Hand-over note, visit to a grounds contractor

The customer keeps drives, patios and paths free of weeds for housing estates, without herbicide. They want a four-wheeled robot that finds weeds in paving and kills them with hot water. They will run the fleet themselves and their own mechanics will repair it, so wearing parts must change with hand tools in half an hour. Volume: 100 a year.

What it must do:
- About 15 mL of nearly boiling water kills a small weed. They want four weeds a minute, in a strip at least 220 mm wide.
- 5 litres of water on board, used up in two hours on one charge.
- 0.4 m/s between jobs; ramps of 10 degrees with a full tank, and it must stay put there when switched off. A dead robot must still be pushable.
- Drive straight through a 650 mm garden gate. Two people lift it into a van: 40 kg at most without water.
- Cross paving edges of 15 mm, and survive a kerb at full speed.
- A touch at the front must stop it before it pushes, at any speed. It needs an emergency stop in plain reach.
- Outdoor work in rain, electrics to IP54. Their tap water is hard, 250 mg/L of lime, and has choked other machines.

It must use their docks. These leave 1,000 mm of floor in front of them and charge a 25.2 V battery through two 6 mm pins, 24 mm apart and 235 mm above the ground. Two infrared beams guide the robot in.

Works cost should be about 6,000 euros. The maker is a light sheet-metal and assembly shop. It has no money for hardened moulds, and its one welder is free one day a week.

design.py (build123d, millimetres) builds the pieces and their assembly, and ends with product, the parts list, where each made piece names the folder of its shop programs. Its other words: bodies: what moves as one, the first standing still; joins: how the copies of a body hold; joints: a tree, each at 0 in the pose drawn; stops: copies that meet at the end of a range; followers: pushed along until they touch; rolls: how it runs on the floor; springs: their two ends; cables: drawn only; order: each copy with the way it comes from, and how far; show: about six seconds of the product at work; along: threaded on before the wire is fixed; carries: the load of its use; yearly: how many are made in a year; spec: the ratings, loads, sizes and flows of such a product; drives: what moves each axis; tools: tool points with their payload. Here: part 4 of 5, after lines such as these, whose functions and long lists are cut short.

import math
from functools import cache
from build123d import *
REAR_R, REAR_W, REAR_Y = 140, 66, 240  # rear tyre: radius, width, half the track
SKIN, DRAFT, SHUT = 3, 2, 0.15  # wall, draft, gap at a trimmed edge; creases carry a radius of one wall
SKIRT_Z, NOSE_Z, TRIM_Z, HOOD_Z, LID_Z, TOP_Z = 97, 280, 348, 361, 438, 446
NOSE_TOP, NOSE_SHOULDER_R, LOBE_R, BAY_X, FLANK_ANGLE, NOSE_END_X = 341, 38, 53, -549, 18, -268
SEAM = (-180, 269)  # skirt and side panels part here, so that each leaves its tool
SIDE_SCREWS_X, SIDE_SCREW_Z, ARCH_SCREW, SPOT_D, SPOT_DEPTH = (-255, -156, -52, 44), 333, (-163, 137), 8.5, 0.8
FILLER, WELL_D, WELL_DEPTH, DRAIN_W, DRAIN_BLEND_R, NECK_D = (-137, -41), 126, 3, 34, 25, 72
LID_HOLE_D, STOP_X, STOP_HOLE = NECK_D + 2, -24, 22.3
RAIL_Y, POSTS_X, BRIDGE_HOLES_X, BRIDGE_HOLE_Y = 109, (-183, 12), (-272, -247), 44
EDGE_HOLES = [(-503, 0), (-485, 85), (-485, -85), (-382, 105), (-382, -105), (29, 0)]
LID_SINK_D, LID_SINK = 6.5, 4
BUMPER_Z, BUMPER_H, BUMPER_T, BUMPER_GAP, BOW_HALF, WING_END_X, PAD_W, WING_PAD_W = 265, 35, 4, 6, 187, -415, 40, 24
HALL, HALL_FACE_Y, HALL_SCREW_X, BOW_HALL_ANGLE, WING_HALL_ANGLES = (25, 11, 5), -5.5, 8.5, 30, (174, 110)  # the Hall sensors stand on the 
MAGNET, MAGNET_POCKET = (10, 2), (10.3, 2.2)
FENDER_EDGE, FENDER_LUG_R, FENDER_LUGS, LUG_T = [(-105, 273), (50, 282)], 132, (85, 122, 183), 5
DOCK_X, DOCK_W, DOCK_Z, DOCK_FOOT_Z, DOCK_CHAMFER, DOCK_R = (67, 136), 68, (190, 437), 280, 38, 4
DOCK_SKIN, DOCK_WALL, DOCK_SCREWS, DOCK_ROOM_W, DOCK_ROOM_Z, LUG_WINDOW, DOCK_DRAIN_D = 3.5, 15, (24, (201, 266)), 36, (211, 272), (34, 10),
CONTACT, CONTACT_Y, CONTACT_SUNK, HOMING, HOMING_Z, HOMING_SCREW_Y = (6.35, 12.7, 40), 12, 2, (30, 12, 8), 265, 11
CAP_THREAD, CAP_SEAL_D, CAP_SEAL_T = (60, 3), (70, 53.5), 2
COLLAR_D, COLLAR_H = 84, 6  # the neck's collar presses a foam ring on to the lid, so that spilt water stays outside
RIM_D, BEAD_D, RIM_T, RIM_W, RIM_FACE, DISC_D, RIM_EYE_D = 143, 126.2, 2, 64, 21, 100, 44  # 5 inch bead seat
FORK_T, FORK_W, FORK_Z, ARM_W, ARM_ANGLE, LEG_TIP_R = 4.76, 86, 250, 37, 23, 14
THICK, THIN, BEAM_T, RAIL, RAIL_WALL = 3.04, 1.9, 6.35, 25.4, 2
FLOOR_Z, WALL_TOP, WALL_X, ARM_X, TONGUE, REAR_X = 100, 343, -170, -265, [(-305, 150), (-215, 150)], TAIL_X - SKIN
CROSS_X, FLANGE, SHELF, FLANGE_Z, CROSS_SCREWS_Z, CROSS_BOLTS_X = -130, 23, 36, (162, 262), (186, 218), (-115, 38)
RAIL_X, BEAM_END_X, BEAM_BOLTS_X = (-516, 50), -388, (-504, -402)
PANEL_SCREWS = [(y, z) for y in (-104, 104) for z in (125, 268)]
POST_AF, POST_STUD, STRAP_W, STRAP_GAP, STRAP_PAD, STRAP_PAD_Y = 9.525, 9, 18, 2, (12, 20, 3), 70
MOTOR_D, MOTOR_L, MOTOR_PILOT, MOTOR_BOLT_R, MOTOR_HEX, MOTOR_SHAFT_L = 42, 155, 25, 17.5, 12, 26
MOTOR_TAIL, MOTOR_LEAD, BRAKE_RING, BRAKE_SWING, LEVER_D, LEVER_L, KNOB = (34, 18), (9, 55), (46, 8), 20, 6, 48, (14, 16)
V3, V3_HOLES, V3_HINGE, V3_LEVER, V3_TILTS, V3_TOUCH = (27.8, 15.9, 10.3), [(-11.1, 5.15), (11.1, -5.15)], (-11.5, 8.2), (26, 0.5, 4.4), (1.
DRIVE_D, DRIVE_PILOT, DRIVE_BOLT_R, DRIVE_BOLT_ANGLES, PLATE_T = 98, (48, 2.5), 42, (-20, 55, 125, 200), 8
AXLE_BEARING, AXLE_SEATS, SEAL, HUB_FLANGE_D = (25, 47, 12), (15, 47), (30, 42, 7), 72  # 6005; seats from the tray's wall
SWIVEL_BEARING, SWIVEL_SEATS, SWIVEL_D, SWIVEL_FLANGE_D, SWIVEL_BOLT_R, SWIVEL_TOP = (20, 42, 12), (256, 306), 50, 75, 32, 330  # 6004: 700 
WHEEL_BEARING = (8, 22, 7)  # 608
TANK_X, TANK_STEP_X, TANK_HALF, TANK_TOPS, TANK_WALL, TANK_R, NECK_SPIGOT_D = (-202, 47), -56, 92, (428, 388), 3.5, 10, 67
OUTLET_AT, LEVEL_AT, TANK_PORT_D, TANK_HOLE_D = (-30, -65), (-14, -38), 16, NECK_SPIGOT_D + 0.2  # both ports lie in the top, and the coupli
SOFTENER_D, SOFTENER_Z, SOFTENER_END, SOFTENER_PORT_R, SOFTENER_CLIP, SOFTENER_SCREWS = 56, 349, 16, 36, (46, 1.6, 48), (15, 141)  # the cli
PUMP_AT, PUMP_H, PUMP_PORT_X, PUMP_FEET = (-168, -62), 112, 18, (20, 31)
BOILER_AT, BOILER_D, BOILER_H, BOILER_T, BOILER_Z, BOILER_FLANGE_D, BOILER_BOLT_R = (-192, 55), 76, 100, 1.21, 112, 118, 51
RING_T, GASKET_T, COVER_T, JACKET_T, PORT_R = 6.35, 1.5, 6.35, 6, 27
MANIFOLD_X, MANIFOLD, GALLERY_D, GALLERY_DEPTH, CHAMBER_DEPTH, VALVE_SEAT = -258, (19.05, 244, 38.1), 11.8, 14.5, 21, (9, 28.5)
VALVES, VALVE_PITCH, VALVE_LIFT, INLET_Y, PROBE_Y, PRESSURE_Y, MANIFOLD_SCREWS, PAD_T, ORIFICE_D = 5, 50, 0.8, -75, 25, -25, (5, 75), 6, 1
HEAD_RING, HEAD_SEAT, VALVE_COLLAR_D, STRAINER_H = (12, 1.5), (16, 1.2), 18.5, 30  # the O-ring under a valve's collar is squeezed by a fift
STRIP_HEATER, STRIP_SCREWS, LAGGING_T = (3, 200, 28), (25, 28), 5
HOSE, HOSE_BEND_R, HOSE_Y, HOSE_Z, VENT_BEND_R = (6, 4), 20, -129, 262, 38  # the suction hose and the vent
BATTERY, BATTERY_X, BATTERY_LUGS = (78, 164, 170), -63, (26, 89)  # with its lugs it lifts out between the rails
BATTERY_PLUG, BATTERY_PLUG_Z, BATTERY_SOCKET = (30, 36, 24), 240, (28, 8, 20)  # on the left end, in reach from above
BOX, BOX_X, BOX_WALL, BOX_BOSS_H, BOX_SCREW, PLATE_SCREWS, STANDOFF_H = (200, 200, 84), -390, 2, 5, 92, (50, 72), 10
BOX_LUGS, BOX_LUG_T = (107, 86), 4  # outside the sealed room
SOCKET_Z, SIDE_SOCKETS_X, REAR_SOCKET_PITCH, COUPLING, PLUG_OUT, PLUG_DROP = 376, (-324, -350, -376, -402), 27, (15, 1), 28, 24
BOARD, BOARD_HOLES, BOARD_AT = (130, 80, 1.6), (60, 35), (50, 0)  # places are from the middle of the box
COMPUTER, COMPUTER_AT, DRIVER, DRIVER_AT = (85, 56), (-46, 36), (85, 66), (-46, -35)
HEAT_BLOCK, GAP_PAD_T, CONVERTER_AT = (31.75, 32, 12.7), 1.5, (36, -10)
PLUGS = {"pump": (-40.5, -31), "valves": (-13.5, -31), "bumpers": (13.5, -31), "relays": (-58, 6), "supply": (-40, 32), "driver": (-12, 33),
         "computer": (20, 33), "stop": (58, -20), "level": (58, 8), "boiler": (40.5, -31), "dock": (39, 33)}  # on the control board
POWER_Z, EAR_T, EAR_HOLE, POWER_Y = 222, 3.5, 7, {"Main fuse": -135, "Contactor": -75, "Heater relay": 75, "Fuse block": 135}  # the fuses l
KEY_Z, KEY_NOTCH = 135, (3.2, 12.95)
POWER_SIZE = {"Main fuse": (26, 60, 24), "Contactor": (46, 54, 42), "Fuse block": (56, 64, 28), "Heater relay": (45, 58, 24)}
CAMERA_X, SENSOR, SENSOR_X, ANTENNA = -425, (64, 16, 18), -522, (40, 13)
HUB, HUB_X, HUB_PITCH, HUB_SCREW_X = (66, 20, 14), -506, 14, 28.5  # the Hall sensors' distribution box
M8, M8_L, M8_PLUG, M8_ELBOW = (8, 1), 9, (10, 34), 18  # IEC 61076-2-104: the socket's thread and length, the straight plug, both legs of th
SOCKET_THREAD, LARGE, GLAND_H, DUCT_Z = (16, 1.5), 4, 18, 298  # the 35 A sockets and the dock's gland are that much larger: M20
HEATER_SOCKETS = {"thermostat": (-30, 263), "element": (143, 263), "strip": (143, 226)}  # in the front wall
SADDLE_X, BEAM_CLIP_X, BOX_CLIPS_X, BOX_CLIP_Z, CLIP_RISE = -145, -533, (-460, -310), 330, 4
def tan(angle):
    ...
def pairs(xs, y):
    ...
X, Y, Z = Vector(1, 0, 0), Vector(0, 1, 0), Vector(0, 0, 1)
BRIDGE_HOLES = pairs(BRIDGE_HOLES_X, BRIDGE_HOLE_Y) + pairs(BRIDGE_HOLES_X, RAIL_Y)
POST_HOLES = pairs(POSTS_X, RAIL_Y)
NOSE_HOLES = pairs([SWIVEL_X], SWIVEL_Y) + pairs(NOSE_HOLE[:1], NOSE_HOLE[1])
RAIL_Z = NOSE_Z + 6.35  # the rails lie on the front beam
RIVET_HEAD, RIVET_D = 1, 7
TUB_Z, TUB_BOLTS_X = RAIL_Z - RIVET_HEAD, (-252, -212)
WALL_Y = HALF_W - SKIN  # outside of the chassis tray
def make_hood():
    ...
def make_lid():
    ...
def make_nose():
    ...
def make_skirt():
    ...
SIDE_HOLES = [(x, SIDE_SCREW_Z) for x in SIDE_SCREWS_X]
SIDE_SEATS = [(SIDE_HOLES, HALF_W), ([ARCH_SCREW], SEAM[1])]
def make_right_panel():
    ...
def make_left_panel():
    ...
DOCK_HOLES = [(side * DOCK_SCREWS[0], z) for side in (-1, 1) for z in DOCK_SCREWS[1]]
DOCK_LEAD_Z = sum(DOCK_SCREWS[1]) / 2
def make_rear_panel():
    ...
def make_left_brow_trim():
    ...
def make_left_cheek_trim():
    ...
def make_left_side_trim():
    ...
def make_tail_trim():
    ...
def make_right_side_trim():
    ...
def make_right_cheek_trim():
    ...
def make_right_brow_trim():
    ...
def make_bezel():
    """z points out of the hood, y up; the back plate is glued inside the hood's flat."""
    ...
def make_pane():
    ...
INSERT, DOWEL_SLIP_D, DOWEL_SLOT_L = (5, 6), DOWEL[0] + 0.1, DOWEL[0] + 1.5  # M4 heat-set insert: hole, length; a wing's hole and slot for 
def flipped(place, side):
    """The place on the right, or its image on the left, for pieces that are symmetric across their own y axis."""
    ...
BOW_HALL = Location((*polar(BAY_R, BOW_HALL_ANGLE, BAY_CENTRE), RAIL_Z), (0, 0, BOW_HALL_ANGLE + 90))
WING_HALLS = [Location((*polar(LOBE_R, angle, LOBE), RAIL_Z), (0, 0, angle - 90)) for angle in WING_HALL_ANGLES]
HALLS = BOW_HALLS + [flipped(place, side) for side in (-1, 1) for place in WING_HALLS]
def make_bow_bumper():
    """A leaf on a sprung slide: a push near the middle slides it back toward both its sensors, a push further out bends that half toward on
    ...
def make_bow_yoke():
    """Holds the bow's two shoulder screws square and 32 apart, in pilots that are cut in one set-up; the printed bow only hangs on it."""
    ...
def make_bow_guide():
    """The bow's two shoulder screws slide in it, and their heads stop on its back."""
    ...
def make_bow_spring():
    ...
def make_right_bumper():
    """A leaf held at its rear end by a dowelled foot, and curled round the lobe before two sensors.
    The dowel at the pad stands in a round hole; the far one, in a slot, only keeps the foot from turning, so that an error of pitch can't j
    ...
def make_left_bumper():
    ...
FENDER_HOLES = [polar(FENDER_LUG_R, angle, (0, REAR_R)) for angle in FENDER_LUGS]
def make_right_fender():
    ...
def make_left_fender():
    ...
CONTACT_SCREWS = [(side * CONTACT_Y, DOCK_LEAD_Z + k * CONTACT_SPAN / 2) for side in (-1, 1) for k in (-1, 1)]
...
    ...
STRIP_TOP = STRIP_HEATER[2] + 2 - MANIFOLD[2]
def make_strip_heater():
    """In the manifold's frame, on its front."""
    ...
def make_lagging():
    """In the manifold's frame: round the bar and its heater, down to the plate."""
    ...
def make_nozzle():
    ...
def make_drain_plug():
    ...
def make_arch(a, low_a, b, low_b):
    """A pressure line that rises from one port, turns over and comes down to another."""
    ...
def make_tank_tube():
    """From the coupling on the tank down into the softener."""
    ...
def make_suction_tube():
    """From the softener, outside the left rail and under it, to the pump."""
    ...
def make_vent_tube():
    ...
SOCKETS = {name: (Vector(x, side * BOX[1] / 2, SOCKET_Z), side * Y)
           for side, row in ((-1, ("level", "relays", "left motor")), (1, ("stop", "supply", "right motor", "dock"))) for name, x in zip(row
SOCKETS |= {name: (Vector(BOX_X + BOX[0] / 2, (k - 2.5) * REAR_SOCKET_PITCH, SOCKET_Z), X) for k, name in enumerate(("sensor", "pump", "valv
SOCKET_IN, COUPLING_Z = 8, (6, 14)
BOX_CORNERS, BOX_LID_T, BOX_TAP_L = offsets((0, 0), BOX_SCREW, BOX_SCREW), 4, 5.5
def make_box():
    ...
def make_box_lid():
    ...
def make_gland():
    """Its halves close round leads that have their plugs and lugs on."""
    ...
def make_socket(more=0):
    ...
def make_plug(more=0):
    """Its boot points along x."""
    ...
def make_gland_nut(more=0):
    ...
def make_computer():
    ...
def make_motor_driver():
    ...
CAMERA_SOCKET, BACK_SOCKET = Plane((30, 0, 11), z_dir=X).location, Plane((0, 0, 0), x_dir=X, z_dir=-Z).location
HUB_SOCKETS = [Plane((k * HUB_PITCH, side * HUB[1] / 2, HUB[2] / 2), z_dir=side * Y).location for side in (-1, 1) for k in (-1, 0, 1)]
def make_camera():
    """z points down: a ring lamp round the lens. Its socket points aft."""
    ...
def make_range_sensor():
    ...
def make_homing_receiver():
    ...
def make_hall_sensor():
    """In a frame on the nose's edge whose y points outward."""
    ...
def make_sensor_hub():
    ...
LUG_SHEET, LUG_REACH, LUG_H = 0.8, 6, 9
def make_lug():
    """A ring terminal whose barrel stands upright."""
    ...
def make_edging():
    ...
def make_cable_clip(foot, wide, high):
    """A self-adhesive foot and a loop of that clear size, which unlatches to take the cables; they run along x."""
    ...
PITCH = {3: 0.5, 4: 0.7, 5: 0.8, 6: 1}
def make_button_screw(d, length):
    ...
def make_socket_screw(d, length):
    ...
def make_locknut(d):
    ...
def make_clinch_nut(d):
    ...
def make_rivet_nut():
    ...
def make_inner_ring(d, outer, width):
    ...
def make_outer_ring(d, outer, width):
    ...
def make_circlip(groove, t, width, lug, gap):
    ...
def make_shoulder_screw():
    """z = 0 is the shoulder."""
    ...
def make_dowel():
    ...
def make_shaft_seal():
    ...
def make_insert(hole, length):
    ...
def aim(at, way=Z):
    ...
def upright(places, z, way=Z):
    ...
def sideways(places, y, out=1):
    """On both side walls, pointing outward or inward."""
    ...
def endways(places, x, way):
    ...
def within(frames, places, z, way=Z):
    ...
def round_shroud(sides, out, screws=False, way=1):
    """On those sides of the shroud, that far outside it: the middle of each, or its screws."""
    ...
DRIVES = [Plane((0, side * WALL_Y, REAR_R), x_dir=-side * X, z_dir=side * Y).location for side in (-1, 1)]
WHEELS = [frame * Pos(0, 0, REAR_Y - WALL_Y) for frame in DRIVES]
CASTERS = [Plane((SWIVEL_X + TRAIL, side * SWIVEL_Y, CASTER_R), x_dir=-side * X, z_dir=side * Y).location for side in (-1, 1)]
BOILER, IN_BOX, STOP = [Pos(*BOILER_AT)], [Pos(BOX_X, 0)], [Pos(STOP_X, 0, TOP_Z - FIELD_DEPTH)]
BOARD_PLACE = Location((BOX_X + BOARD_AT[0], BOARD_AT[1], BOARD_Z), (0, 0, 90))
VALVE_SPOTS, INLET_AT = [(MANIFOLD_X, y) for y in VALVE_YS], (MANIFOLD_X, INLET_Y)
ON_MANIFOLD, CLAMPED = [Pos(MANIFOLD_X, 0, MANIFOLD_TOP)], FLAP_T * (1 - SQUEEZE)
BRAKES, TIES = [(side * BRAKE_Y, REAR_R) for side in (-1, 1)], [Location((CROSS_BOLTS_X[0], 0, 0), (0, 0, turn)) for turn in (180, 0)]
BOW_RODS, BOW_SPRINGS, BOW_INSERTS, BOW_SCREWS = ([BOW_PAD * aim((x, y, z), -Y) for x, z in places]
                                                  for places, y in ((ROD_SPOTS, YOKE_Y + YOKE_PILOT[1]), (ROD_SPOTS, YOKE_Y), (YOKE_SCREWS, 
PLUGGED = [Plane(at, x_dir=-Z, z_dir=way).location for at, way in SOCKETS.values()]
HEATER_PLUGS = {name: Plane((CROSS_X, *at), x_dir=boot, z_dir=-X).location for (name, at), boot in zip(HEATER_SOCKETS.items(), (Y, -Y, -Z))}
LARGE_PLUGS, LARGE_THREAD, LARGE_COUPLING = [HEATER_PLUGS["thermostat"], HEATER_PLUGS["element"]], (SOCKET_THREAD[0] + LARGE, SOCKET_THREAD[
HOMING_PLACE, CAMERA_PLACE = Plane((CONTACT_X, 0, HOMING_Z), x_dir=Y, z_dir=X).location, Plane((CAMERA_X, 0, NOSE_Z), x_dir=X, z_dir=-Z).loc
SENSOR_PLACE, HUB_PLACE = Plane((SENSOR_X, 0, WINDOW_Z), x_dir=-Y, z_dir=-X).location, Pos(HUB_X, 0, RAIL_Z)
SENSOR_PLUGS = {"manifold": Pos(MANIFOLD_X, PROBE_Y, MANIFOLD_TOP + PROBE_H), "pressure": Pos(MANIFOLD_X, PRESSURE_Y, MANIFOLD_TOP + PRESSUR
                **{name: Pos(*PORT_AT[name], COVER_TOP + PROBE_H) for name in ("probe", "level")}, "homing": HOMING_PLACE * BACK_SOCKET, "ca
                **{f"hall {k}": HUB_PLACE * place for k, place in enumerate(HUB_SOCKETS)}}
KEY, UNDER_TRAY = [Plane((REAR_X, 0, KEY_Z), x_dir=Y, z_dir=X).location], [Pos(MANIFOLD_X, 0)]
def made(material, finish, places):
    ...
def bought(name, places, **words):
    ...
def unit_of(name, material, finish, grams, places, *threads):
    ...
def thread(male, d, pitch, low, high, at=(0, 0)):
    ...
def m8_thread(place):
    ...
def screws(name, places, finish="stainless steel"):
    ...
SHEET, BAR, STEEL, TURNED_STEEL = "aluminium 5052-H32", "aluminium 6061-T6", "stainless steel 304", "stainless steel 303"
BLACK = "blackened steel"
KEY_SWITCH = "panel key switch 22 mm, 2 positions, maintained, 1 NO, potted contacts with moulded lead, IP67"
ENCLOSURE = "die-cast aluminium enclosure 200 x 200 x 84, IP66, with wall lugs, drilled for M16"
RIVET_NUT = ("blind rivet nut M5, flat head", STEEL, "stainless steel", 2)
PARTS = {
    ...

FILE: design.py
    "Key head": unit_of(KEY_SWITCH, "pa6", "black plastic", 12, KEY, thread(True, 22, 1.5, -2, -16)),
    "Key lock": unit_of(KEY_SWITCH, "zinc alloy", "chrome", 24, KEY),
    "Key nut": unit_of(KEY_SWITCH, "pa6", "grey plastic", 2.5, within(KEY, CENTRE, KEY_PANEL - THICK), thread(False, 22, 1.5, -2, -6.87)),
    "Key contacts": unit_of(KEY_SWITCH, "pa6", "grey plastic", 20, KEY),
    "Box": unit_of(ENCLOSURE, "aluminium A380", "aluminium", 690, within(IN_BOX, CENTRE, DECK_Z), *[thread(False, 4, PITCH[4], BOX[2] - 12, BOX[2], at) for at in BOX_CORNERS],
                   *[thread(False, 4, PITCH[4], BOX_WALL + BOX_BOSS_H - BOX_TAP_L, BOX_WALL + BOX_BOSS_H, at) for at in BOX_HOLES]),
    "Box lid": unit_of("clear polycarbonate lid with gasket for enclosure 200 x 200", "PC", "clear", 170, within(IN_BOX, CENTRE, BOX_TOP)),
    "Socket": unit_of("keyed circular panel socket M16, 2 to 12 poles, to 16 A, IP67", "pa6", "black plastic", 7, PLUGGED + [HEATER_PLUGS["strip"]],
                      thread(True, *SOCKET_THREAD, -SOCKET_IN, 0), thread(True, *COUPLING, *COUPLING_Z)),
    "Plug": unit_of("keyed circular plug, angled, 2 to 12 poles, to 16 A, IP67", "pa6", "black plastic", 12, PLUGGED + [HEATER_PLUGS["strip"]], thread(False, *COUPLING, *COUPLING_Z)),
    "Large socket": unit_of("keyed circular panel socket M20, 2 poles, 35 A, 105 C, IP67", "pa6", "black plastic", 12, LARGE_PLUGS, thread(True, *LARGE_THREAD, -SOCKET_IN, 0), thread(True, *LARGE_COUPLING, *COUPLING_Z)),
    "Large plug": unit_of("keyed circular plug, angled, 2 poles, 35 A, 105 C, IP67", "pa6", "black plastic", 20, LARGE_PLUGS, thread(False, *LARGE_COUPLING, *COUPLING_Z)),
    "Sensor plug": unit_of("keyed moulded plug M8, straight, 3 or 4 poles, 150 C, IP67", "PBT", "black plastic", 4, list(SENSOR_PLUGS.values()), thread(False, *M8, 2, M8_L)),
    "Elbow plug": unit_of("keyed moulded plug M8, angled, 4 poles, IP67", "pa6", "black plastic", 4, [SENSOR_PLACE * BACK_SOCKET], thread(False, *M8, 2, M8_L)),
    "Board plate": made(SHEET, "aluminium", within(IN_BOX, CENTRE, PLATE_Z)),
    "Heat block": made(BAR, "aluminium", within(IN_BOX, HEAT_SPOTS, HEAT_BLOCK_Z)),
    "Gap pad": unit_of("self-adhesive thermal gap pad 32 x 32 x 1.5, 6 W/mK", "silicone", "blue rubber", 4.5,
                       [place for at in HEAT_SPOTS for z, way in ((0, -Z), (HEAT_BLOCK[2], Z)) for place in within(IN_BOX, [at], HEAT_BLOCK_Z + z, way)]),
    "Control board": made("FR4", "green", [BOARD_PLACE]),
    "Computer": unit_of("vision computer 5 V 8 W with inertial unit and satellite receiver, cooled through its underside", "FR4", "green plastic", 90, within(IN_BOX, [COMPUTER_AT], BOARD_Z)),
    "Motor driver": unit_of("dual brushless motor driver 24 V, 2 x 8 A, Hall inputs, brake outputs, cooled through its underside", "FR4", "blue plastic", 110, within(IN_BOX, [DRIVER_AT], BOARD_Z)),
    "Antenna": unit_of("self-adhesive satellite patch antenna", "ABS", "black plastic", 45, within(IN_BOX, [COMPUTER_AT], BOX_TOP - ANTENNA[1])),
    "Camera": unit_of("camera with ring lamp, 5 V 2 W, M8 socket, IP67", "aluminium", "black paint", 90, [CAMERA_PLACE], m8_thread(CAMERA_SOCKET), *[thread(False, 4, PITCH[4], 0, 8, (0, y)) for _, y in CAMERA_HOLES]),
    "Range sensor": unit_of("stereo range sensor 5 V 1 W, M8 socket, IP65", "aluminium", "grey paint", 45, [SENSOR_PLACE], m8_thread(BACK_SOCKET), *[thread(False, 3, PITCH[3], 0, 8, (y, 0)) for y, _ in SENSOR_HOLES]),
    "Hall sensor": unit_of("potted linear Hall sensor in a flange case 25 x 11 x 5, 5 V 6 mA, 50 mV/mT, lead with plug, IP67", "PBT", "black plastic", 3, HALLS),
    "Sensor hub": unit_of("passive distribution box with six M8 sockets and a moulded lead, IP67", "pa6", "grey plastic", 45, [HUB_PLACE], *[m8_thread(place) for place in HUB_SOCKETS]),
    "Edging": unit_of("EPDM grommet strip for 2 mm sheet", "rubber EPDM", "black rubber", 6, [Pos(CABLE_DROP_X - 2, 0, RAIL_TOP)]),
    "Cable clip": unit_of("self-adhesive latching cable clip 12 x 5", "pa6", "black plastic", 1, [Plane((x, y, RAIL_Z), x_dir=Y, z_dir=Z).location for x, y in pairs([BEAM_CLIP_X], RAIL_Y)]
                          + [Plane((x, -BOX[1] / 2, BOX_CLIP_Z), x_dir=X, z_dir=-Y).location for x in BOX_CLIPS_X]),
    "Cable saddle": unit_of("self-adhesive latching cable saddle 12 x 36", "pa6", "black plastic", 3, [Plane((SADDLE_X, side * INNER_Y, DUCT_Z), x_dir=X, z_dir=-side * Y).location for side in (-1, 1)]),
    "Dock gland": unit_of("split cable gland M20x1.5 for leads with plugs, IP66", "pa6", "black plastic", 9, endways([(0, DOCK_LEAD_Z)], REAR_X, X),
                          thread(True, *LARGE_THREAD, -SOCKET_IN, 0)),  # the insert that closes on its three leads isn't drawn
    "Gland nut": unit_of("lock nut M16x1.5 for cable glands", "pa6", "black plastic", 2, [aim(at - way * BOX_WALL, -way) for at, way in SOCKETS.values()] + endways([HEATER_SOCKETS["strip"]], CROSS_X + THICK, X),
                         thread(False, *SOCKET_THREAD, 0, 4.5)),
    "Large gland nut": unit_of("lock nut M20x1.5 for cable glands", "pa6", "black plastic", 2.5, endways(list(HEATER_SOCKETS.values())[:2], CROSS_X + THICK, X) + endways([(0, DOCK_LEAD_Z)], REAR_WEB_X, -X),
                               thread(False, *LARGE_THREAD, 0, 4.5)),
    # nuts that are set in sheet, tube and plastic
    "Drive nut": bought("CLINCH M6", sideways(WALL_BOLTS, INNER_Y, -1)),
    "Panel nut": bought("CLINCH M4", sideways(SIDE_HOLES + FENDER_HOLES, INNER_Y, -1)),
    "Pump nut": bought("CLINCH M4", upright(PUMP_HOLES, FLOOR_Z, -Z)),
    "Battery nut": bought("CLINCH M5", upright(BATTERY_HOLES, FLOOR_Z, -Z)),
    "Front wall nut": bought("CLINCH M5", sideways(CROSS_HOLES[:2], INNER_Y - THICK, -1) + upright(pairs(CROSS_BOLTS_X[:1], RAIL_Y), RAIL_Z - THICK, -Z)),
    "Rear wall nut": bought("CLINCH M5", sideways(CROSS_HOLES[2:], INNER_Y - THICK, -1) + upright(pairs(CROSS_BOLTS_X[1:], RAIL_Y), RAIL_Z - THICK, -Z)),
    "Rear panel nut": bought("CLINCH M4", endways(PANEL_SCREWS, REAR_WEB_X, -X)),
    "Power stud": bought("STUD M4x12", endways(POWER_STUDS, REAR_X, -X)),
    "Switch stud": bought("STUD M3x20", endways(SWITCH_STUDS, REAR_X, -X)),
    "Tie stud": bought("STUD M5x15", sideways(TIE_HOLES, WALL_Y, -1)),
    "Clip nut": bought("CLINCH M4", within(TIES[:1], CLIP_HOLES, RAIL_TOP, -Z)),
    "Shroud nut": bought("CLINCH M4", within(UNDER_TRAY, CARRIER_HOLES, BED_Z)),
    "Flap nut": bought("CLINCH M4", round_shroud(SHROUD_SIDES, -THIN, screws=True, way=-1)),
    "Deck nut": bought("CLINCH M4", within(IN_BOX, BOX_FEET, RAIL_TOP, -Z)),
    "Bridge nut": bought("CLINCH M3", upright(BRIDGE_HOLES, LID_Z - THIN, -Z)),
    "Standoff": bought(f"STANDOFF M3x{STANDOFF_H}", within(IN_BOX, STANDOFFS, PLATE_Z)),
    "Rail nut": unit_of(*RIVET_NUT, upright([(x, y) for y in (-RAIL_Y, RAIL_Y) for x in POSTS_X], RAIL_TOP), thread(False, 5, PITCH[5], -11, RIVET_HEAD)),
    "Skirt nut": unit_of(*RIVET_NUT, upright(pairs(TUB_BOLTS_X, RAIL_Y), TUB_Z), thread(False, 5, PITCH[5], -11, RIVET_HEAD)),
    "Fender insert": bought("INSERT M4x6", sideways([ARCH_SCREW], SEAM[1] - SKIN)),
    "Dock insert": bought("INSERT M4x6", endways(DOCK_HOLES, REAR_X + SKIN, -X)),
    "Bow insert": bought("INSERT M4x6", BOW_INSERTS),
    "Bumper dowel": bought("ISO2338 4x12", upright(DOWEL_SPOTS, RAIL_Z, -Z), finish="stainless steel"),
    # screws and loose nuts; screws into metal that have no lock nut carry a nylon locking patch, which isn't drawn
    "Wall screw": screws("ISO7380 M5x10", sideways(CROSS_HOLES, WALL_Y)),
    "Motor screw": screws("ISO4762 M4x12", within(DRIVES, MOTOR_BOLTS, MOTOR_SCREW_Z)),
    "Flange screw": screws("ISO4762 M4x14", within(DRIVES, FLANGE_BOLTS, 2 * PLATE_T)),
    "Drive screw": screws("ISO4762 M6x25", sideways(WALL_BOLTS, WALL_Y + 2 * PLATE_T)),
    "Wheel screw": screws("ISO7380 M6x12 with thread lock", within(WHEELS, RIM_BOLTS, RIM_FACE)),
    "Swivel screw": screws("ISO4762 M5x14", upright(SWIVEL_SPOTS, RAIL_Z)),
    "Caster screw": screws("ISO4762 M8x100", within(CASTERS, CENTRE, FORK_W / 2)),
    "Caster nut": screws("ISO7040 M8", within(CASTERS, CENTRE, -FORK_W / 2, -Z)),
    "Rail screw": screws("ISO7380 M5x35", upright(pairs(CROSS_BOLTS_X[1:], RAIL_Y), RAIL_TOP)),
    "Tie screw": screws("ISO7380 M5x40", upright(pairs(CROSS_BOLTS_X[:1], RAIL_Y), RAIL_TOP + THICK)),
    "Tie nut": screws("ISO7040 M5", sideways(TIE_HOLES, INNER_Y - THICK, -1)),
    "Clip screw": screws("ISO7380 M4x8", within(TIES[:1], CLIP_HOLES, SOFTENER_FOOT_Z + SOFTENER_CLIP[1])),
    "Beam screw": screws("ISO7380 M6x45", upright(pairs(BEAM_BOLTS_X, RAIL_Y), DECK_Z)),
    "Beam nut": screws("ISO7040 M6", upright(pairs(BEAM_BOLTS_X, RAIL_Y), NOSE_Z, -Z)),
    "Skirt screw": screws("ISO7380 M5x40", upright(pairs(TUB_BOLTS_X[:1], RAIL_Y), DECK_Z)),
    "Bridge screw": screws("ISO7380 M5x40", upright(pairs(TUB_BOLTS_X[1:], RAIL_Y), DECK_Z + THIN)),
    "Manifold screw": screws("ISO7380 M4x16", within(UNDER_TRAY, MANIFOLD_HOLES, SHROUD_TOP - THIN, -Z)),
    "Strip screw": screws("ISO7380 M3x8", [ON_MANIFOLD[0] * place for place in endways(STRIP_HOLES, -MANIFOLD[0] / 2 - STRIP_HEATER[0], -X)]),
    "Shroud screw": screws("ISO7380 M4x8", within(UNDER_TRAY, CARRIER_HOLES, SHROUD_TOP, -Z)),
    "Flap screw": screws("ISO7380 M4x8", round_shroud(SHROUD_SIDES, CLAMPED + THIN, screws=True)),
    "Vessel screw": screws("ISO7380 M5x10", upright(VESSEL_HOLES, FLOOR_Z, -Z)),
    "Pump screw": screws("ISO7380 M4x10", upright(PUMP_HOLES, BED_Z + 4)),
    "Cover screw": screws("ISO4762 M5x16", within(BOILER, BOILER_BOLTS[::2], COVER_TOP)),

    "Leg screw": screws("ISO4762 M5x22", upright(LEGS, COVER_TOP)),
    "Foot screw": screws("ISO7380 M5x12", upright(LEGS, FLOOR_Z, -Z)),
    "Battery screw": screws("ISO7380 M5x12", upright(BATTERY_HOLES, BED_Z + 5)),
    "Power nut": screws("ISO10511 M4", endways(POWER_STUDS, REAR_WEB_X - EAR_T, -X)),
    "Switch nut": screws("ISO10511 M3", endways(SWITCH_STUDS, REAR_WEB_X - V3[2], -X)),
    "Rear screw": screws("ISO7380 M4x8", endways(PANEL_SCREWS, REAR_X + SKIN, X), BLACK),
    "Dock screw": screws("ISO7380 M4x12", endways(DOCK_HOLES, REAR_WEB_X, -X)),
    "Contact screw": screws("ISO4762 M4x12", endways(CONTACT_SCREWS, DOCK_X[1] - DOCK_WALL, -X)),
    "Terminal screw": screws("ISO7380 M4x6", endways(TERMINALS, CONTACT_X - LUG_SHEET, -X)),
    "Homing screw": screws("ISO7380 M3x12", endways(HOMING_HOLES, DOCK_X[1] - DOCK_WALL, -X)),
    "Box foot screw": screws("ISO7380 M4x8", within(IN_BOX, BOX_FEET, DECK_Z + BOX_LUG_T)),
    "Plate screw": screws("ISO7380 M4x6", within(IN_BOX, BOX_HOLES, PLATE_Z + THIN)),
    "Board screw": screws("ISO7380 M3x8", within(IN_BOX, STANDOFFS, BOARD_Z + BOARD[2])),
    "Box screw": screws("ISO7380 M4x12", within(IN_BOX, BOX_CORNERS, BOX_TOP + BOX_LID_T)),
    "Camera screw": screws("ISO7380 M4x12", upright(CAMERA_HOLES, RAIL_Z)),
    "Sensor screw": screws("ISO7380 M3x8", endways(SENSOR_HOLES, SENSOR_X + THIN, X)),
    "Hall screw": screws("ISO7380 M3x10", upright(HALL_SPOTS, RAIL_Z + HALL[2])),
    "Hub screw": screws("ISO7380 M3x20", upright(HUB_SPOTS, RAIL_Z + HUB[2])),
    "Yoke screw": screws("ISO7380 M4x20", BOW_SCREWS),
    "Bumper screw": screws("ISO7380 M4x20", upright(FOOT_SPOTS, BUMPER_Z, -Z)),
    "Fender screw": screws("ISO7380 M4x10", sideways(FENDER_HOLES, WALL_Y + LUG_T)),
    "Side screw": screws("ISO7380 M4x8", [place for places, y in SIDE_SEATS for place in sideways(places, y - SPOT_DEPTH)], BLACK),
    "Nose screw": screws("ISO7380 M3x10", upright(NOSE_HOLES, NOSE_TOP), BLACK),
    "Hood screw": screws("ISO7380 M3x12", upright(EDGE_HOLES, TOP_Z - LID_SINK), BLACK),
    "Hood nut": screws("ISO10511 M3", upright(EDGE_HOLES, LID_Z - SKIN, -Z)),
    "Lid screw": screws("ISO7380 M3x10", upright(BRIDGE_HOLES + POST_HOLES, TOP_Z - LID_SINK), BLACK),
}


def copies(name, piece):
    return [place * piece for place in PARTS[name][1]]


if __name__ == "__main__":
    assembly = Compound(children=[
        *copies("Lid", make_lid()),  # Lid
        *copies("Hood", make_hood()),  # Hood
        *copies("Nose", make_nose()),  # Nose
        *copies("Skirt", make_skirt()),  # Skirt
        *copies("Left panel", make_left_panel()),  # Left panel
        *copies("Right panel", make_right_panel()),  # Right panel
        *copies("Rear panel", make_rear_panel()),  # Rear panel
        *copies("Left brow trim", make_left_brow_trim()),  # Left brow trim
        *copies("Left cheek trim", make_left_cheek_trim()),  # Left cheek trim
        *copies("Left side trim", make_left_side_trim()),  # Left side trim
        *copies("Tail trim", make_tail_trim()),  # Tail trim
        *copies("Right side trim", make_right_side_trim()),  # Right side trim
        *copies("Right cheek trim", make_right_cheek_trim()),  # Right cheek trim
        *copies("Right brow trim", make_right_brow_trim()),  # Right brow trim
        *copies("Bezel", make_bezel()),  # Bezel
        *copies("Pane", make_pane()),  # Pane
        *copies("Bow bumper", make_bow_bumper()),  # Bow bumper
        *copies("Bow yoke", make_bow_yoke()),  # Bow yoke
        *copies("Bow guide", make_bow_guide()),  # Bow guide
        *copies("Bow spring", make_bow_spring()),  # Bow spring
        *copies("Bow rod", make_shoulder_screw()),  # Bow rod
        *copies("Left bumper", make_left_bumper()),  # Left bumper
        *copies("Right bumper", make_right_bumper()),  # Right bumper
        *copies("Magnet", disc(*MAGNET)),  # Magnet
        *copies("Left fender", make_left_fender()),  # Left fender
        *copies("Right fender", make_right_fender()),  # Right fender
        *copies("Dock head", make_dock_head()),  # Dock head
        *copies("Contact", make_contact()),  # Contact
        *copies("Contact lug", make_lug()),  # Contact lug
        *copies("Homing receiver", make_homing_receiver()),  # Homing receiver
        *copies("Filler cap", make_filler_cap()),  # Filler cap
        *copies("Filler neck", make_filler_neck()),  # Filler neck
        *copies("Cap seal", make_ring(*CAP_SEAL_D, CAP_SEAL_T)),  # Cap seal
        *copies("Collar seal", make_ring(COLLAR_D, NECK_D, LID_Z - TANK_TOPS[0] - COLLAR_H)),  # Collar seal
        *copies("Stop collar", make_stop_body()),  # Stop collar
        *copies("Stop head", make_stop_head()),  # Stop head
        *copies("Stop nut", make_stop_nut()),  # Stop nut
        *copies("Stop contacts", make_stop_contacts()),  # Stop contacts
        *copies("Tray", make_tray()),  # Tray
        *copies("Front wall", make_front_wall()),  # Front wall
        *copies("Rear wall", make_rear_wall()),  # Rear wall
        *copies("Rail", make_rail()),  # Rail
        *copies("Rail sleeve", make_rail_sleeve()),  # Rail sleeve
        *copies("Rail tie", make_rail_tie()),  # Rail tie
        *copies("Front beam", make_front_beam()),  # Front beam
        *copies("Deck", make_deck()),  # Deck
        *copies("Bridge", make_bridge()),  # Bridge
        *copies("Front strap", make_front_strap()),  # Front strap
        *copies("Rear strap", make_rear_strap()),  # Rear strap
        *copies("Strap pad", block(*STRAP_PAD[:2], 0, STRAP_PAD[2])),  # Strap pad
        *copies("Lid post", make_lid_post()),  # Lid post
        *copies("Nose post", make_nose_post()),  # Nose post
        *copies("Gearmotor", make_gearmotor()),  # Gearmotor
        *copies("Motor shaft", make_motor_shaft()),  # Motor shaft
        *copies("Brake ring", make_brake_ring()),  # Brake ring
        *copies("Brake lever", make_brake_lever()),  # Brake lever
        *copies("Brake switch", make_brake_switch()),  # Brake switch
        *copies("Switch lever", make_switch_lever()),  # Switch lever
        *copies("Motor flange", make_motor_flange()),  # Motor flange
        *copies("Axle housing", make_axle_housing()),  # Axle housing
        *copies("Axle spacer", make_axle_spacer()),  # Axle spacer
        *copies("Axle sleeve", make_axle_sleeve()),  # Axle sleeve
        *copies("Axle", make_axle()),  # Axle
        *copies("Axle outer ring", make_outer_ring(*AXLE_BEARING)),  # Axle outer ring
        *copies("Axle inner ring", make_inner_ring(*AXLE_BEARING)),  # Axle inner ring
        *copies("Circlip", make_circlip(*CLIP)),  # Circlip
        *copies("Shaft seal", make_shaft_seal()),  # Shaft seal
        *copies("Rim", make_rim(RIM)),  # Rim
        *copies("Rim flange", make_rim(RIM_FLANGE)),  # Rim flange
        *copies("Rear tyre", make_rear_tyre()),  # Rear tyre
        *copies("Swivel housing", make_swivel_housing()),  # Swivel housing
        *copies("Swivel cap", make_swivel_cap()),  # Swivel cap
        *copies("Swivel outer ring", make_outer_ring(*SWIVEL_BEARING)),  # Swivel outer ring
        *copies("Swivel inner ring", make_inner_ring(*SWIVEL_BEARING)),  # Swivel inner ring
        *copies("Stem", make_stem()),  # Stem
        *copies("Stem spacer", make_stem_spacer()),  # Stem spacer
        *copies("Stem circlip", make_circlip(*STEM_CLIP)),  # Stem circlip
        *copies("Fork crown", make_fork_crown()),  # Fork crown
        *copies("Fork leg", make_fork_leg()),  # Fork leg
        *copies("Caster tyre", make_caster_tyre()),  # Caster tyre
        *copies("Caster hub", make_caster_hub()),  # Caster hub
        *copies("Wheel outer ring", make_outer_ring(*WHEEL_BEARING)),  # Wheel outer ring
        *copies("Wheel inner ring", make_inner_ring(*WHEEL_BEARING)),  # Wheel inner ring
        *copies("Hub spacer", make_hub_spacer()),  # Hub spacer
        *copies("Fork spacer", make_fork_spacer()),  # Fork spacer
        *copies("Tank", make_tank()),  # Tank
        *copies("Tank outlet", make_tank_outlet()),  # Tank outlet
        *copies("Tank coupling", make_tank_coupling()),  # Tank coupling
        *copies("Softener", make_softener()),  # Softener
        *copies("Softener clip", make_softener_clip()),  # Softener clip
        *copies("Level switch", make_level_switch()),  # Level switch
        *copies("Level seal", make_level_seal()),  # Level seal
        *copies("Pump", make_pump()),  # Pump
        *copies("Expansion vessel", make_vessel()),  # Expansion vessel
        *copies("Boiler cup", make_boiler_cup()),  # Boiler cup
        *copies("Drain boss", make_drain_boss()),  # Drain boss
        *copies("Boiler ring", make_boiler_ring()),  # Boiler ring
        *copies("Boiler gasket", make_boiler_gasket()),  # Boiler gasket
        *copies("Boiler cover", make_boiler_cover()),  # Boiler cover
        *copies("Boiler leg", make_boiler_leg()),  # Boiler leg
        *copies("Jacket", make_ring(BOILER_D + 1 + 2 * JACKET_T, BOILER_D + 1, LEG_L - 1)),  # Jacket
        *copies("Element", make_element()),  # Element
        *copies("Thermostat", make_thermostat()),  # Thermostat
        *copies("Relief valve", make_relief_valve()),  # Relief valve
        *copies("Boiler level sensor", make_probe(6, COVER_T + 4)),  # Boiler level sensor
        *copies("Suction fitting", make_fitting(HOSE)),  # Suction fitting
        *copies("Pump fitting", make_fitting()),  # Pump fitting
        *copies("Vessel fitting", make_fitting()),  # Vessel fitting
        *copies("Boiler fitting", make_fitting()),  # Boiler fitting
        *copies("Strainer", make_strainer()),  # Strainer
        *copies("Manifold fitting", make_fitting()),  # Manifold fitting
        *copies("Dip fitting", make_fitting(through=True)),  # Dip fitting
        *copies("Tank tube", make_tank_tube()),  # Tank tube
        *copies("Suction tube", make_suction_tube()),  # Suction tube
        *copies("Link tube", make_arch(FEED_AT, PUMP_TOP + SEATED, VESSEL_PORTS[0], VESSEL_TOP + SEATED)),  # Link tube
        *copies("Feed tube", make_arch(VESSEL_PORTS[1], VESSEL_TOP + SEATED, PORT_AT["inlet"], BOILER_Z + 15)),  # Feed tube
        *copies("Hot tube", make_arch(PORT_AT["outlet"], COVER_TOP + SEATED, INLET_AT, MANIFOLD_TOP + STRAINER_H + SEATED)),  # Hot tube
        *copies("Vent tube", make_vent_tube()),  # Vent tube
        *copies("Manifold", make_manifold()),  # Manifold
        *copies("Strip heater", make_strip_heater()),  # Strip heater
        *copies("Lagging", make_lagging()),  # Lagging
        *copies("Manifold washer", make_ring(8, 4.3, PAD_T)),  # Manifold washer
        *copies("Probe", make_probe()),  # Probe
        *copies("Pressure sensor", make_probe(5, NOZZLE_L + 1, PRESSURE_H)),  # Pressure sensor
        *copies("Manifold plate", make_manifold_plate()),  # Manifold plate
        *copies("Shroud", make_shroud()),  # Shroud
        *copies("Long flap", make_long_flap()),  # Long flap
        *copies("End flap", make_end_flap()),  # End flap
        *copies("Long clamp", make_long_clamp()),  # Long clamp
        *copies("End clamp", make_end_clamp()),  # End clamp
        *copies("Valve", make_valve()),  # Valve
        *copies("Plunger", make_plunger()),  # Plunger
        *copies("Valve seal", make_o_ring(*O_RING)),  # Valve seal
        *copies("Head seal", make_o_ring(*HEAD_RING)),  # Head seal
        *copies("Nozzle", make_nozzle()),  # Nozzle
        *copies("Drain plug", make_drain_plug()),  # Drain plug
        *copies("Battery", make_battery()),  # Battery
        *copies("Battery plug", make_battery_plug()),  # Battery plug
        *copies("Main fuse", make_power_unit("Main fuse")),  # Main fuse
        *copies("Contactor", make_power_unit("Contactor")),  # Contactor
        *copies("Fuse block", make_power_unit("Fuse block")),  # Fuse block
        *copies("Heater relay", make_power_unit("Heater relay")),  # Heater relay
        *copies("Key head", make_key_head()),  # Key head
        *copies("Key lock", make_key_lock()),  # Key lock
        *copies("Key nut", make_key_nut()),  # Key nut
        *copies("Key contacts", make_key_contacts()),  # Key contacts
        *copies("Box", make_box()),  # Box
        *copies("Box lid", make_box_lid()),  # Box lid
        *copies("Socket", make_socket()),  # Socket
        *copies("Plug", make_plug()),  # Plug
        *copies("Large socket", make_socket(LARGE)),  # Large socket
        *copies("Large plug", make_plug(LARGE)),  # Large plug
        *copies("Sensor plug", make_sensor_plug()),  # Sensor plug
        *copies("Elbow plug", make_elbow_plug()),  # Elbow plug
        *copies("Board plate", make_board_plate()),  # Board plate
        *copies("Heat block", make_heat_block()),  # Heat block
        *copies("Gap pad", block(*HEAT_BLOCK[:2], 0, GAP_PAD_T)),  # Gap pad
        *copies("Control board", make_control_board()),  # Control board
        *copies("Computer", make_computer()),  # Computer
        *copies("Motor driver", make_motor_driver()),  # Motor driver
        *copies("Antenna", block(ANTENNA[0], ANTENNA[0], 0, ANTENNA[1], 6)),  # Antenna
        *copies("Camera", make_camera()),  # Camera
        *copies("Range sensor", make_range_sensor()),  # Range sensor
        *copies("Hall sensor", make_hall_sensor()),  # Hall sensor
        *copies("Sensor hub", make_sensor_hub()),  # Sensor hub
        *copies("Edging", make_edging()),  # Edging
        *copies("Cable clip", make_cable_clip(16, 12, 5)),  # Cable clip
        *copies("Cable saddle", make_cable_clip(22, 12, 36)),  # Cable saddle
        *copies("Dock gland", make_gland()),  # Dock gland
        *copies("Gland nut", make_gland_nut()),  # Gland nut
        *copies("Large gland nut", make_gland_nut(LARGE)),  # Large gland nut
        *copies("Drive nut", make_clinch_nut(6)),  # Drive nut
        *copies("Panel nut", make_clinch_nut(4)),  # Panel nut
        *copies("Pump nut", make_clinch_nut(4)),  # Pump nut
        *copies("Battery nut", make_clinch_nut(5)),  # Battery nut
        *copies("Front wall nut", make_clinch_nut(5)),  # Front wall nut
        *copies("Rear wall nut", make_clinch_nut(5)),  # Rear wall nut
        *copies("Rear panel nut", make_clinch_nut(4)),  # Rear panel nut
        *copies("Power stud", unit(stack((4, 0, 12)))),  # Power stud
        *copies("Switch stud", unit(stack((3, 0, 20)))),  # Switch stud
        *copies("Tie stud", unit(stack((5, 0, 15)))),  # Tie stud
        *copies("Clip nut", make_clinch_nut(4)),  # Clip nut
        *copies("Shroud nut", make_clinch_nut(4)),  # Shroud nut
        *copies("Flap nut", make_clinch_nut(4)),  # Flap nut
        *copies("Deck nut", make_clinch_nut(4)),  # Deck nut
        *copies("Bridge nut", make_clinch_nut(3)),  # Bridge nut
        *copies("Standoff", make_ring(CLINCH[3][0], 3, STANDOFF_H)),  # Standoff
        *copies("Rail nut", make_rivet_nut()),  # Rail nut
        *copies("Skirt nut", make_rivet_nut()),  # Skirt nut
        *copies("Fender insert", make_insert(*INSERT)),  # Fender insert
        *copies("Dock insert", make_insert(*INSERT)),  # Dock insert
        *copies("Bow insert", make_insert(*INSERT)),  # Bow insert
        *copies("Bumper dowel", make_dowel()),  # Bumper dowel
        *copies("Wall screw", make_button_screw(5, 10)),  # Wall screw
        *copies("Motor screw", make_socket_screw(4, 12)),  # Motor screw
        *copies("Flange screw", make_socket_screw(4, 14)),  # Flange screw
        *copies("Drive screw", make_socket_screw(6, 25)),  # Drive screw
        *copies("Wheel screw", make_button_screw(6, 12)),  # Wheel screw
        *copies("Swivel screw", make_socket_screw(5, 14)),  # Swivel screw
        *copies("Caster screw", make_socket_screw(8, 100)),  # Caster screw
        *copies("Caster nut", make_locknut(8)),  # Caster nut
        *copies("Rail screw", make_button_screw(5, 35)),  # Rail screw
        *copies("Tie screw", make_button_screw(5, 40)),  # Tie screw
        *copies("Tie nut", make_locknut(5)),  # Tie nut
        *copies("Clip screw", make_button_screw(4, 8)),  # Clip screw
        *copies("Beam screw", make_button_screw(6, 45)),  # Beam screw
        *copies("Beam nut", make_locknut(6)),  # Beam nut
        *copies("Skirt screw", make_button_screw(5, 40)),  # Skirt screw
        *copies("Bridge screw", make_button_screw(5, 40)),  # Bridge screw
        *copies("Manifold screw", make_button_screw(4, 16)),  # Manifold screw
        *copies("Strip screw", make_button_screw(3, 8)),  # Strip screw
        *copies("Shroud screw", make_button_screw(4, 8)),  # Shroud screw
        *copies("Flap screw", make_button_screw(4, 8)),  # Flap screw
        *copies("Vessel screw", make_button_screw(5, 10)),  # Vessel screw
        *copies("Pump screw", make_button_screw(4, 10)),  # Pump screw
        *copies("Cover screw", make_socket_screw(5, 16)),  # Cover screw
        *copies("Leg screw", make_socket_screw(5, 22)),  # Leg screw
        *copies("Foot screw", make_button_screw(5, 12)),  # Foot screw
        *copies("Battery screw", make_button_screw(5, 12)),  # Battery screw
        *copies("Power nut", make_locknut(4)),  # Power nut
        *copies("Switch nut", make_locknut(3)),  # Switch nut
        *copies("Rear screw", make_button_screw(4, 8)),  # Rear screw
        *copies("Dock screw", make_button_screw(4, 12)),  # Dock screw
        *copies("Contact screw", make_socket_screw(4, 12)),  # Contact screw
        *copies("Terminal screw", make_button_screw(4, 6)),  # Terminal screw
        *copies("Homing screw", make_button_screw(3, 12)),  # Homing screw
        *copies("Box foot screw", make_button_screw(4, 8)),  # Box foot screw
        *copies("Plate screw", make_button_screw(4, 6)),  # Plate screw
        *copies("Board screw", make_button_screw(3, 8)),  # Board screw
        *copies("Box screw", make_button_screw(4, 12)),  # Box screw
        *copies("Camera screw", make_button_screw(4, 12)),  # Camera screw
        *copies("Sensor screw", make_button_screw(3, 8)),  # Sensor screw
        *copies("Hall screw", make_button_screw(3, 10)),  # Hall screw
        *copies("Hub screw", make_button_screw(3, 20)),  # Hub screw
        *copies("Yoke screw", make_button_screw(4, 20)),  # Yoke screw
        *copies("Bumper screw", make_button_screw(4, 20)),  # Bumper screw
        *copies("Fender screw", make_button_screw(4, 10)),  # Fender screw
        *copies("Side screw", make_button_screw(4, 8)),  # Side screw
        *copies("Nose screw", make_button_screw(3, 10)),  # Nose screw
        *copies("Hood screw", make_button_screw(3, 12)),  # Hood screw
        *copies("Hood nut", make_locknut(3)),  # Hood nut
        *copies("Lid screw", make_button_screw(3, 10)),  # Lid screw
    ])


# ======== Cables
def cable(d, finish, *corners):
    """A cable along straight runs, bent at each corner to over three diameters' radius."""
    points, radius = [Vector(p) for p in corners], 3.3 * d
    ways = [(b - a).normalized() for a, b in zip(points, points[1:])]
    through = [(points[0], ways[0])]
    for corner, u, v in zip(points[1:], ways, ways[1:]):
        back = radius * tan(u.get_angle(v) / 2)
        through += [(corner - u * back, u), (corner + v * back, v)]
    through.append((points[-1], ways[-1]))
    return {"d": d, "finish": f"{finish} rubber", "through": [["frame", [round(v, 2) for v in at], list(way)] for at, way in through]}


def plug(name, z=SOCKET_Z):
    """From a plug of the control board up to that height."""
    at = (BOARD_PLACE * Pos(*PLUGS[name], BOARD[2])).position
    return at, (at.X, at.Y, z)


def rise(x, y, height, z=SOCKET_Z):
    """From a bought board, at a place measured from the middle of the box, up to that height."""
    return (BOX_X + x, y, BOARD_Z + height), (BOX_X + x, y, z)


def to_socket(name, *runs):
    """Inside the box, to a socket's back by corners (distance before it, height over it)."""
    at, way = SOCKETS[name]
    return [at - way * (SOCKET_IN + run) + Z * over for run, over in (*runs, (0, 0))]


def from_plug(name, z, y=0):
    """Outside the box, from a plug's boot down to that height."""
    at, way = SOCKETS[name]
    boot = at + way * PLUG_OUT - Z * PLUG_DROP + Y * y
    return boot, (boot.X, boot.Y, z)


def terminal(name, y, z, reach=0):
    """A point on the face of a unit on the rear wall, or that far in front of it."""
    return REAR_WEB_X - POWER_SIZE[name][2] - reach, POWER_Y[name] + y, POWER_Z + z


def jumper(d, finish, a, b, x):
    """A lead that runs out to x, across, and in again."""
    return cable(d, finish, a, (x, *a[1:]), (x, *b[1:]), b)


def from_battery(z, x):
    """From the battery's plug aft to that x."""
    y = -BATTERY[1] / 2 - BATTERY_SOCKET[1] - BATTERY_PLUG[2] / 2
    return (BATTERY_X + BATTERY_PLUG[0] / 2, y, z), (x, y, z)


def over(a, b, z):
    """Up from one point, across at that height, and down to another."""
    return a, (*a[:2], z), (*b[:2], z), b


def on_plug(place, reach=0):
    """The end of a straight M8 plug, or a point that far beyond it."""
    return tuple((place * Pos(0, 0, M8_PLUG[1] + reach)).position)


def from_boot(name, reach):
    """From the boot of a heater's plug, and that far on."""
    return [(HEATER_PLUGS[name] * Pos(PLUG_DROP + k, 0, PLUG_OUT)).position for k in (0, reach)]


def behind_wall(name, rise, x):
    """From the back of a heater's socket, that far over its middle, aft to that x."""
    y, z = HEATER_SOCKETS[name]
    return [(at, y, z + rise) for at in (CROSS_X + SOCKET_IN, x)]


GAP_X, HEATER_Z, SENSOR_LEAD_Z, HALL_LEAD_Z = -108.5, HEATER_SOCKETS["element"][1], 274, 302  # between front wall and battery; the runs over the boiler and over the beam
LANE_X, MOTOR_LANE_Y, VALVE_TOP = -6, 148, MANIFOLD_TOP + VALVE_H

STRIP_LEAD = (MANIFOLD_X - (MANIFOLD[0] + STRIP_HEATER[0]) / 2, 75, MANIFOLD_TOP + STRIP_TOP)


def motor_cables(hand, side, y):
    name, lane, case = f"{hand} motor", side * MOTOR_LANE_Y, (0, side * MOTOR_LEAD[1], REAR_R + MOTOR_D / 2 + 1)
    return [cable(6, "black", *rise(-26, y, 14), (SOCKETS[name][0].X, y, SOCKET_Z), *to_socket(name)),
            cable(6, "black", *from_plug(name, DUCT_Z), (-280, lane, DUCT_Z), (-10, lane, DUCT_Z), (-10, lane, 185), (*case[:2], 185), case)]


def hall_cables(side):
    """From the distribution box, through the clip ahead of the rail's end, to the three sensors of one side."""
    detours = ([], [], [(-524, side * 170, HALL_LEAD_Z), (-524, side * 225, HALL_LEAD_Z)])  # the last goes round the swivel
    for k, (hall, detour) in enumerate(zip((BOW_HALL, *WING_HALLS), detours)):
        port, top = SENSOR_PLUGS[f"hall {k + 3 * (side > 0)}"], (flipped(hall, side) * Pos(0, HALL_Y, HALL[2])).position
        clip = [(BEAM_CLIP_X + 4 * (k - 1), side * (RAIL_Y + run), RAIL_Z + CLIP_RISE) for run in (-16, 8)]
        yield cable(2.5, "grey", on_plug(port), on_plug(port, 8), *clip, *detour, (top.X, top.Y, HALL_LEAD_Z), top)


def brake_cable(side, *corners):
    """From the outer end of a brake's switch to the contactor's underside."""
    at = (BRAKE_SWITCHES[side > 0] * Pos(-V3[0] / 2, 0)).position
    return cable(3, "grey", at, (at.X, corners[0][0], at.Z), *[(at.X, y, z) for y, z in corners], (at.X, corners[-1][0], POWER_Z - POWER_SIZE["Contactor"][1] / 2))


# Rails (25.2 V is the battery's mean; it runs from 21 to 29.4 V):
#   25.2 V battery, 50 A main fuse, 4 mm2 in silicone -> fuse box 5 A -> key switch -> control board (3 A); with the key off the contactor drops, and all is dead
#   25.2 V behind the contactor -> fuse box 15 A -> motor driver (2 x 5 A peak, brakes 2 x 0.17 A); 5 A -> the manifold's strip heater (3.3 A cold);
#          35 A -> heater relay -> cut-out -> element with thermal fuse (30.6 A on a full battery, pulsed down to 500 W; silicone leads)
#          Cut-out, element and strip heater each have their own plug in the front wall, and the link between the first two lies behind it: unplugged, each screws out with its lead
#   25.2 V behind the stop button's two contacts -> both brake switches in series -> contactor coil (0.13 A); heater relay input, pump (1 A), valves (0.25 A each)
#   5 V 3 A from the control board's converter -> controller, computer, camera, range sensor, homing receiver, Hall sensors, pressure sensor, the boiler's level sensor
# Motors, their Hall encoders and their brakes: motor driver, one 10-core cable each. The brakes close when the contactor drops; two levers in the tail hold them off for pushing.
# A lever that is raised by 3 of its 20 degrees opens its switch: the contactor can't close, and the robot neither drives nor heats until both are down.
# Pump, valves, contactor, heater relay: switched by the control board. Its inputs: the six Hall sensors (by the distribution box's one lead), the level switch, the stop button,
# both probes, the pressure sensor, the boiler's level sensor, the homing receiver.
# The controller fills the boiler through an open valve, heats only while its level sensor is wet, holds it at 110 C by its probe, and doses only while both probes read 100 C or more.
# The element sustains five doses a minute. The cut-out (130 C), the thermal fuse (141 C) and the relief valve (3 bar, 144 C) act only in a fault.
# The softener takes the lime out of 70 L of hard water (250 mg/L), 14 tanks; the controller counts them and asks for its rinse in brine. The strainer's 0.2 mm guards seats and nozzles.
# A pressure that stays up in a dose (a blocked nozzle) or sinks between doses (a blocked strainer, a valve ajar) stops pump and heaters.
# Camera, range sensor, antenna: computer, whose inertial unit stops the water if the robot is lifted or tilted.
# Dock contacts: the battery's charge port, which lets no current out; the robot backs on to them along the dock's two infrared beams. The board's supply is looped through spare terminals of the motor driver.
# The cores of a cable and the plugs on the boards aren't drawn
CABLES = [
    # battery and rear wall
    cable(4, "red", *from_battery(250, -24), (2, POWER_Y["Main fuse"], 247), terminal("Main fuse", 0, 25)),
    cable(4, "black", *from_battery(228, -18), (-18, 117, 228), terminal("Fuse block", -18, 6)),
    *[cable(3, finish, *from_battery(z, -19), (-19, side * 1.6, z), (5, side * 1.6, DOCK_LEAD_Z - 2), (90, side * 1.6, DOCK_LEAD_Z - 2), (106, lug, DOCK_LEAD_Z), (CONTACT_X - LUG_H, lug, DOCK_LEAD_Z))
      for side, z, finish in ((-1, 236, "red"), (1, 241, "black")) for lug in [side * (CONTACT_Y - LUG_REACH)]],
    jumper(4, "red", terminal("Main fuse", 0, -18), terminal("Contactor", -12, -18), LANE_X),
    jumper(4, "red", terminal("Contactor", 12, -18), terminal("Fuse block", -18, -18), LANE_X),
    jumper(4, "red", terminal("Main fuse", 0, -9), terminal("Fuse block", -18, -9), LANE_X),
    jumper(4, "red", terminal("Fuse block", -8, -26), terminal("Heater relay", 12, -26), 6),
    jumper(3, "grey", terminal("Contactor", 12, 2), terminal("Heater relay", 10, 2), -10),
    cable(4, "black", terminal("Fuse block", 2, -26), terminal("Fuse block", 2, -26, 15), (10, 110, 182), (REAR_X - KEY_DEPTH + 8, 0, 182), (REAR_X - KEY_DEPTH + 8, 0, KEY_Z + 20)),
    brake_cable(-1, (-91, 172)), brake_cable(1, (75, 172), (-58, 172)),
    # heaters
    cable(4, "red", *behind_wall("thermostat", -3, GAP_X), (GAP_X, 105, HEATER_Z - 3), (-20, 105, 250), terminal("Heater relay", 12, 14, 18), terminal("Heater relay", 12, 14)),
    cable(4, "red", *behind_wall("thermostat", 3, GAP_X), *behind_wall("element", 3, GAP_X)[::-1]),
    cable(4, "black", *behind_wall("element", -3, -95), terminal("Fuse block", -8, 28, 50), terminal("Fuse block", -8, 28)),
    cable(4, "black", *behind_wall("strip", 0, -95), terminal("Fuse block", 2, 28, 50), terminal("Fuse block", 2, 28)),
    cable(6, "red", *from_boot("thermostat", 16), (*PORT_AT["thermostat"], HEATER_Z), (*PORT_AT["thermostat"], COVER_TOP + 16)),
    cable(6, "red", *from_boot("element", 7), (*BOILER_AT, HEATER_Z), (*BOILER_AT, COVER_TOP + 22)),
    cable(3, "black", *from_boot("strip", 17), (-190, 138, 185), (-190, 138, 258), (-240, 112, 258), (*STRIP_LEAD[:2], 258), STRIP_LEAD),  # slack to lower the manifold
    # inside the box
    *[cable(3, "grey", *plug(name), *to_socket(name)) for name in ("pump", "valves", "bumpers", "boiler")],
    *[cable(3, "grey", *plug(name), *to_socket(name, (10, 0))) for name in ("relays", "stop")],
    cable(3, "grey", *plug("level", 352), (-326, 30, 352), *to_socket("level", (57, -24), (20, 0))),
    cable(3, "grey", *plug("dock", 356), *to_socket("dock", (30, -20), (12, 0))),
    *[cable(3, "blue", *rise(-16, y, 10, SOCKET_Z + 7), *to_socket(name, (37, 7), (18, 7), (6, 0))) for name, y in (("sensor", 29), ("camera", 48))],
    cable(7, "black", *rise(-20, -26, 14), (SOCKETS["supply"][0].X, -26, SOCKET_Z), *to_socket("supply")),
    cable(4, "black", *rise(-20, -42, 14, 364), *plug("supply", 364)[::-1]),
    cable(3, "grey", *rise(-20, -35, 14, 358), (-390, -35, 358), *plug("driver", 358)[::-1]),
    cable(3, "grey", *rise(-16, 22, 10, 358), *plug("computer", 358)[::-1]),
    cable(2.5, "black", *rise(-16, 38, 10, BOX_TOP - 6), (BOX_X + COMPUTER_AT[0] + ANTENNA[0] / 2, 38, BOX_TOP - 6)),
    # from the side plugs, back along the rails
    *motor_cables("left", -1, -54), *motor_cables("right", 1, -14),
    cable(7, "black", *from_plug("supply", 322), (-290, 157, 322), (-190, 157, DUCT_Z + 1), (-110, 157, DUCT_Z + 1), (-40, 157, POWER_Z), terminal("Fuse block", 22, 0)),
    cable(4, "grey", *from_plug("relays", 322), (-300, -139, 322), (-190, -139, DUCT_Z), (-80, -139, DUCT_Z), (-50, -139, 272), (-10, -85, 272), (-10, -85, POWER_Z + 10), terminal("Contactor", -10, 10)),
    cable(4, "yellow", *from_plug("stop", 334), (-280, 139, 334), (10, 139, 334), (10, 139, 372), (-150, 139, 372),  # slack to lift the top off
          (-150, 139, LID_Z - 34), (STOP_X, 139, LID_Z - 34), (STOP_X, 19, LID_Z - 34)),
    cable(4, "grey", *from_plug("level", 334), (-280, -142, 334), (-200, -142, 420), (LEVEL_AT[0], -142, 420), (*LEVEL_AT, 420), (*LEVEL_AT, TANK_TOPS[1] + 14)),
    cable(3, "blue", *from_plug("dock", 312), (-360, 165, 312), (-190, 165, DUCT_Z), (20, 165, DUCT_Z), (20, 165, 270), (20, 0, 270), (20, 0, DOCK_LEAD_Z + 2.2),
          (on_plug(SENSOR_PLUGS["homing"], 12)[0], 0, DOCK_LEAD_Z + 2.2), on_plug(SENSOR_PLUGS["homing"], 12), on_plug(SENSOR_PLUGS["homing"])),
    # from the rear plugs, down through the deck
    cable(4, "black", *from_plug("pump", 235), (-222, PUMP_AT[1], 205), (-222, PUMP_AT[1], 160), (PUMP_AT[0] - 19, PUMP_AT[1], 160)),
    cable(4, "black", *from_plug("valves", 255), (-205, -16, 255), (-205, -16, 222), (MANIFOLD_X - 4, -4, 222), (MANIFOLD_X - 4, -4, VALVE_TOP)),  # slack to lower the manifold
    *[cable(2.5, "black", *over((MANIFOLD_X + 6, a + 5, VALVE_TOP), (MANIFOLD_X + 6, b - 5, VALVE_TOP), VALVE_TOP + 12)) for a, b in zip(VALVE_YS, VALVE_YS[1:])],
    *[cable(2.5, "black", *over((MANIFOLD_X + x, y, VALVE_TOP), on_plug(SENSOR_PLUGS[name]), on_plug(SENSOR_PLUGS[name], 10)[2])) for name, x, y in (("manifold", -4, 5), ("pressure", 1, -2))],
    *[cable(3, "black", *from_plug("boiler", SENSOR_LEAD_Z, y), (*PORT_AT[name], SENSOR_LEAD_Z), on_plug(SENSOR_PLUGS[name])) for name, y in (("probe", 1.7), ("level", -1.7))],
    cable(5, "grey", *from_plug("bumpers", RAIL_Z + HUB[2] / 2), (-400, 0, RAIL_Z + HUB[2] / 2), (HUB_X + HUB[0] / 2, 0, RAIL_Z + HUB[2] / 2)), *hall_cables(-1), *hall_cables(1),
    cable(4, "blue", *from_plug("camera", DUCT_Z), (-345, 40, DUCT_Z), on_plug(SENSOR_PLUGS["camera"], 16), on_plug(SENSOR_PLUGS["camera"])),
    # over the deck, round the left of the box
    cable(4, "blue", *from_plug("sensor", BOX_CLIP_Z), *[(x, -BOX[1] / 2 - CLIP_RISE, BOX_CLIP_Z) for x in (-280, SENSOR_X + M8_ELBOW)], (SENSOR_X + M8_ELBOW, -40, WINDOW_Z), (SENSOR_X + M8_ELBOW, -M8_ELBOW, WINDOW_Z)),
]


# ======== Order of assembly
def names(name, *numbers):
    return [f"{name}-{k}" for k in numbers or range(1, len(PARTS[name][1]) + 1)]


def put(items, way, travel):
    items = [items] if isinstance(items, str) else items
    return {"put": [item if item[0] == "@" or item[-1].isdigit() and "-" in item else item + "-1" for item in items], "from": list(way), "travel": travel}


def fit(name, travel, *numbers, way=1):
    """Steps that bring in the copies of a piece along their own axes, one step for each direction."""
    steps = {}
    for copy in names(name, *numbers):
        out = Plane(PARTS[name][1][int(copy.rpartition("-")[2]) - 1]).z_dir * way
        steps.setdefault(tuple(round(v, 6) for v in out), []).append(copy)
    return [put(items, out, travel) for out, items in steps.items()]


def plug_in(*sensors):
    return fit("Sensor plug", 10, *[list(SENSOR_PLUGS).index(name) + 1 for name in sensors])
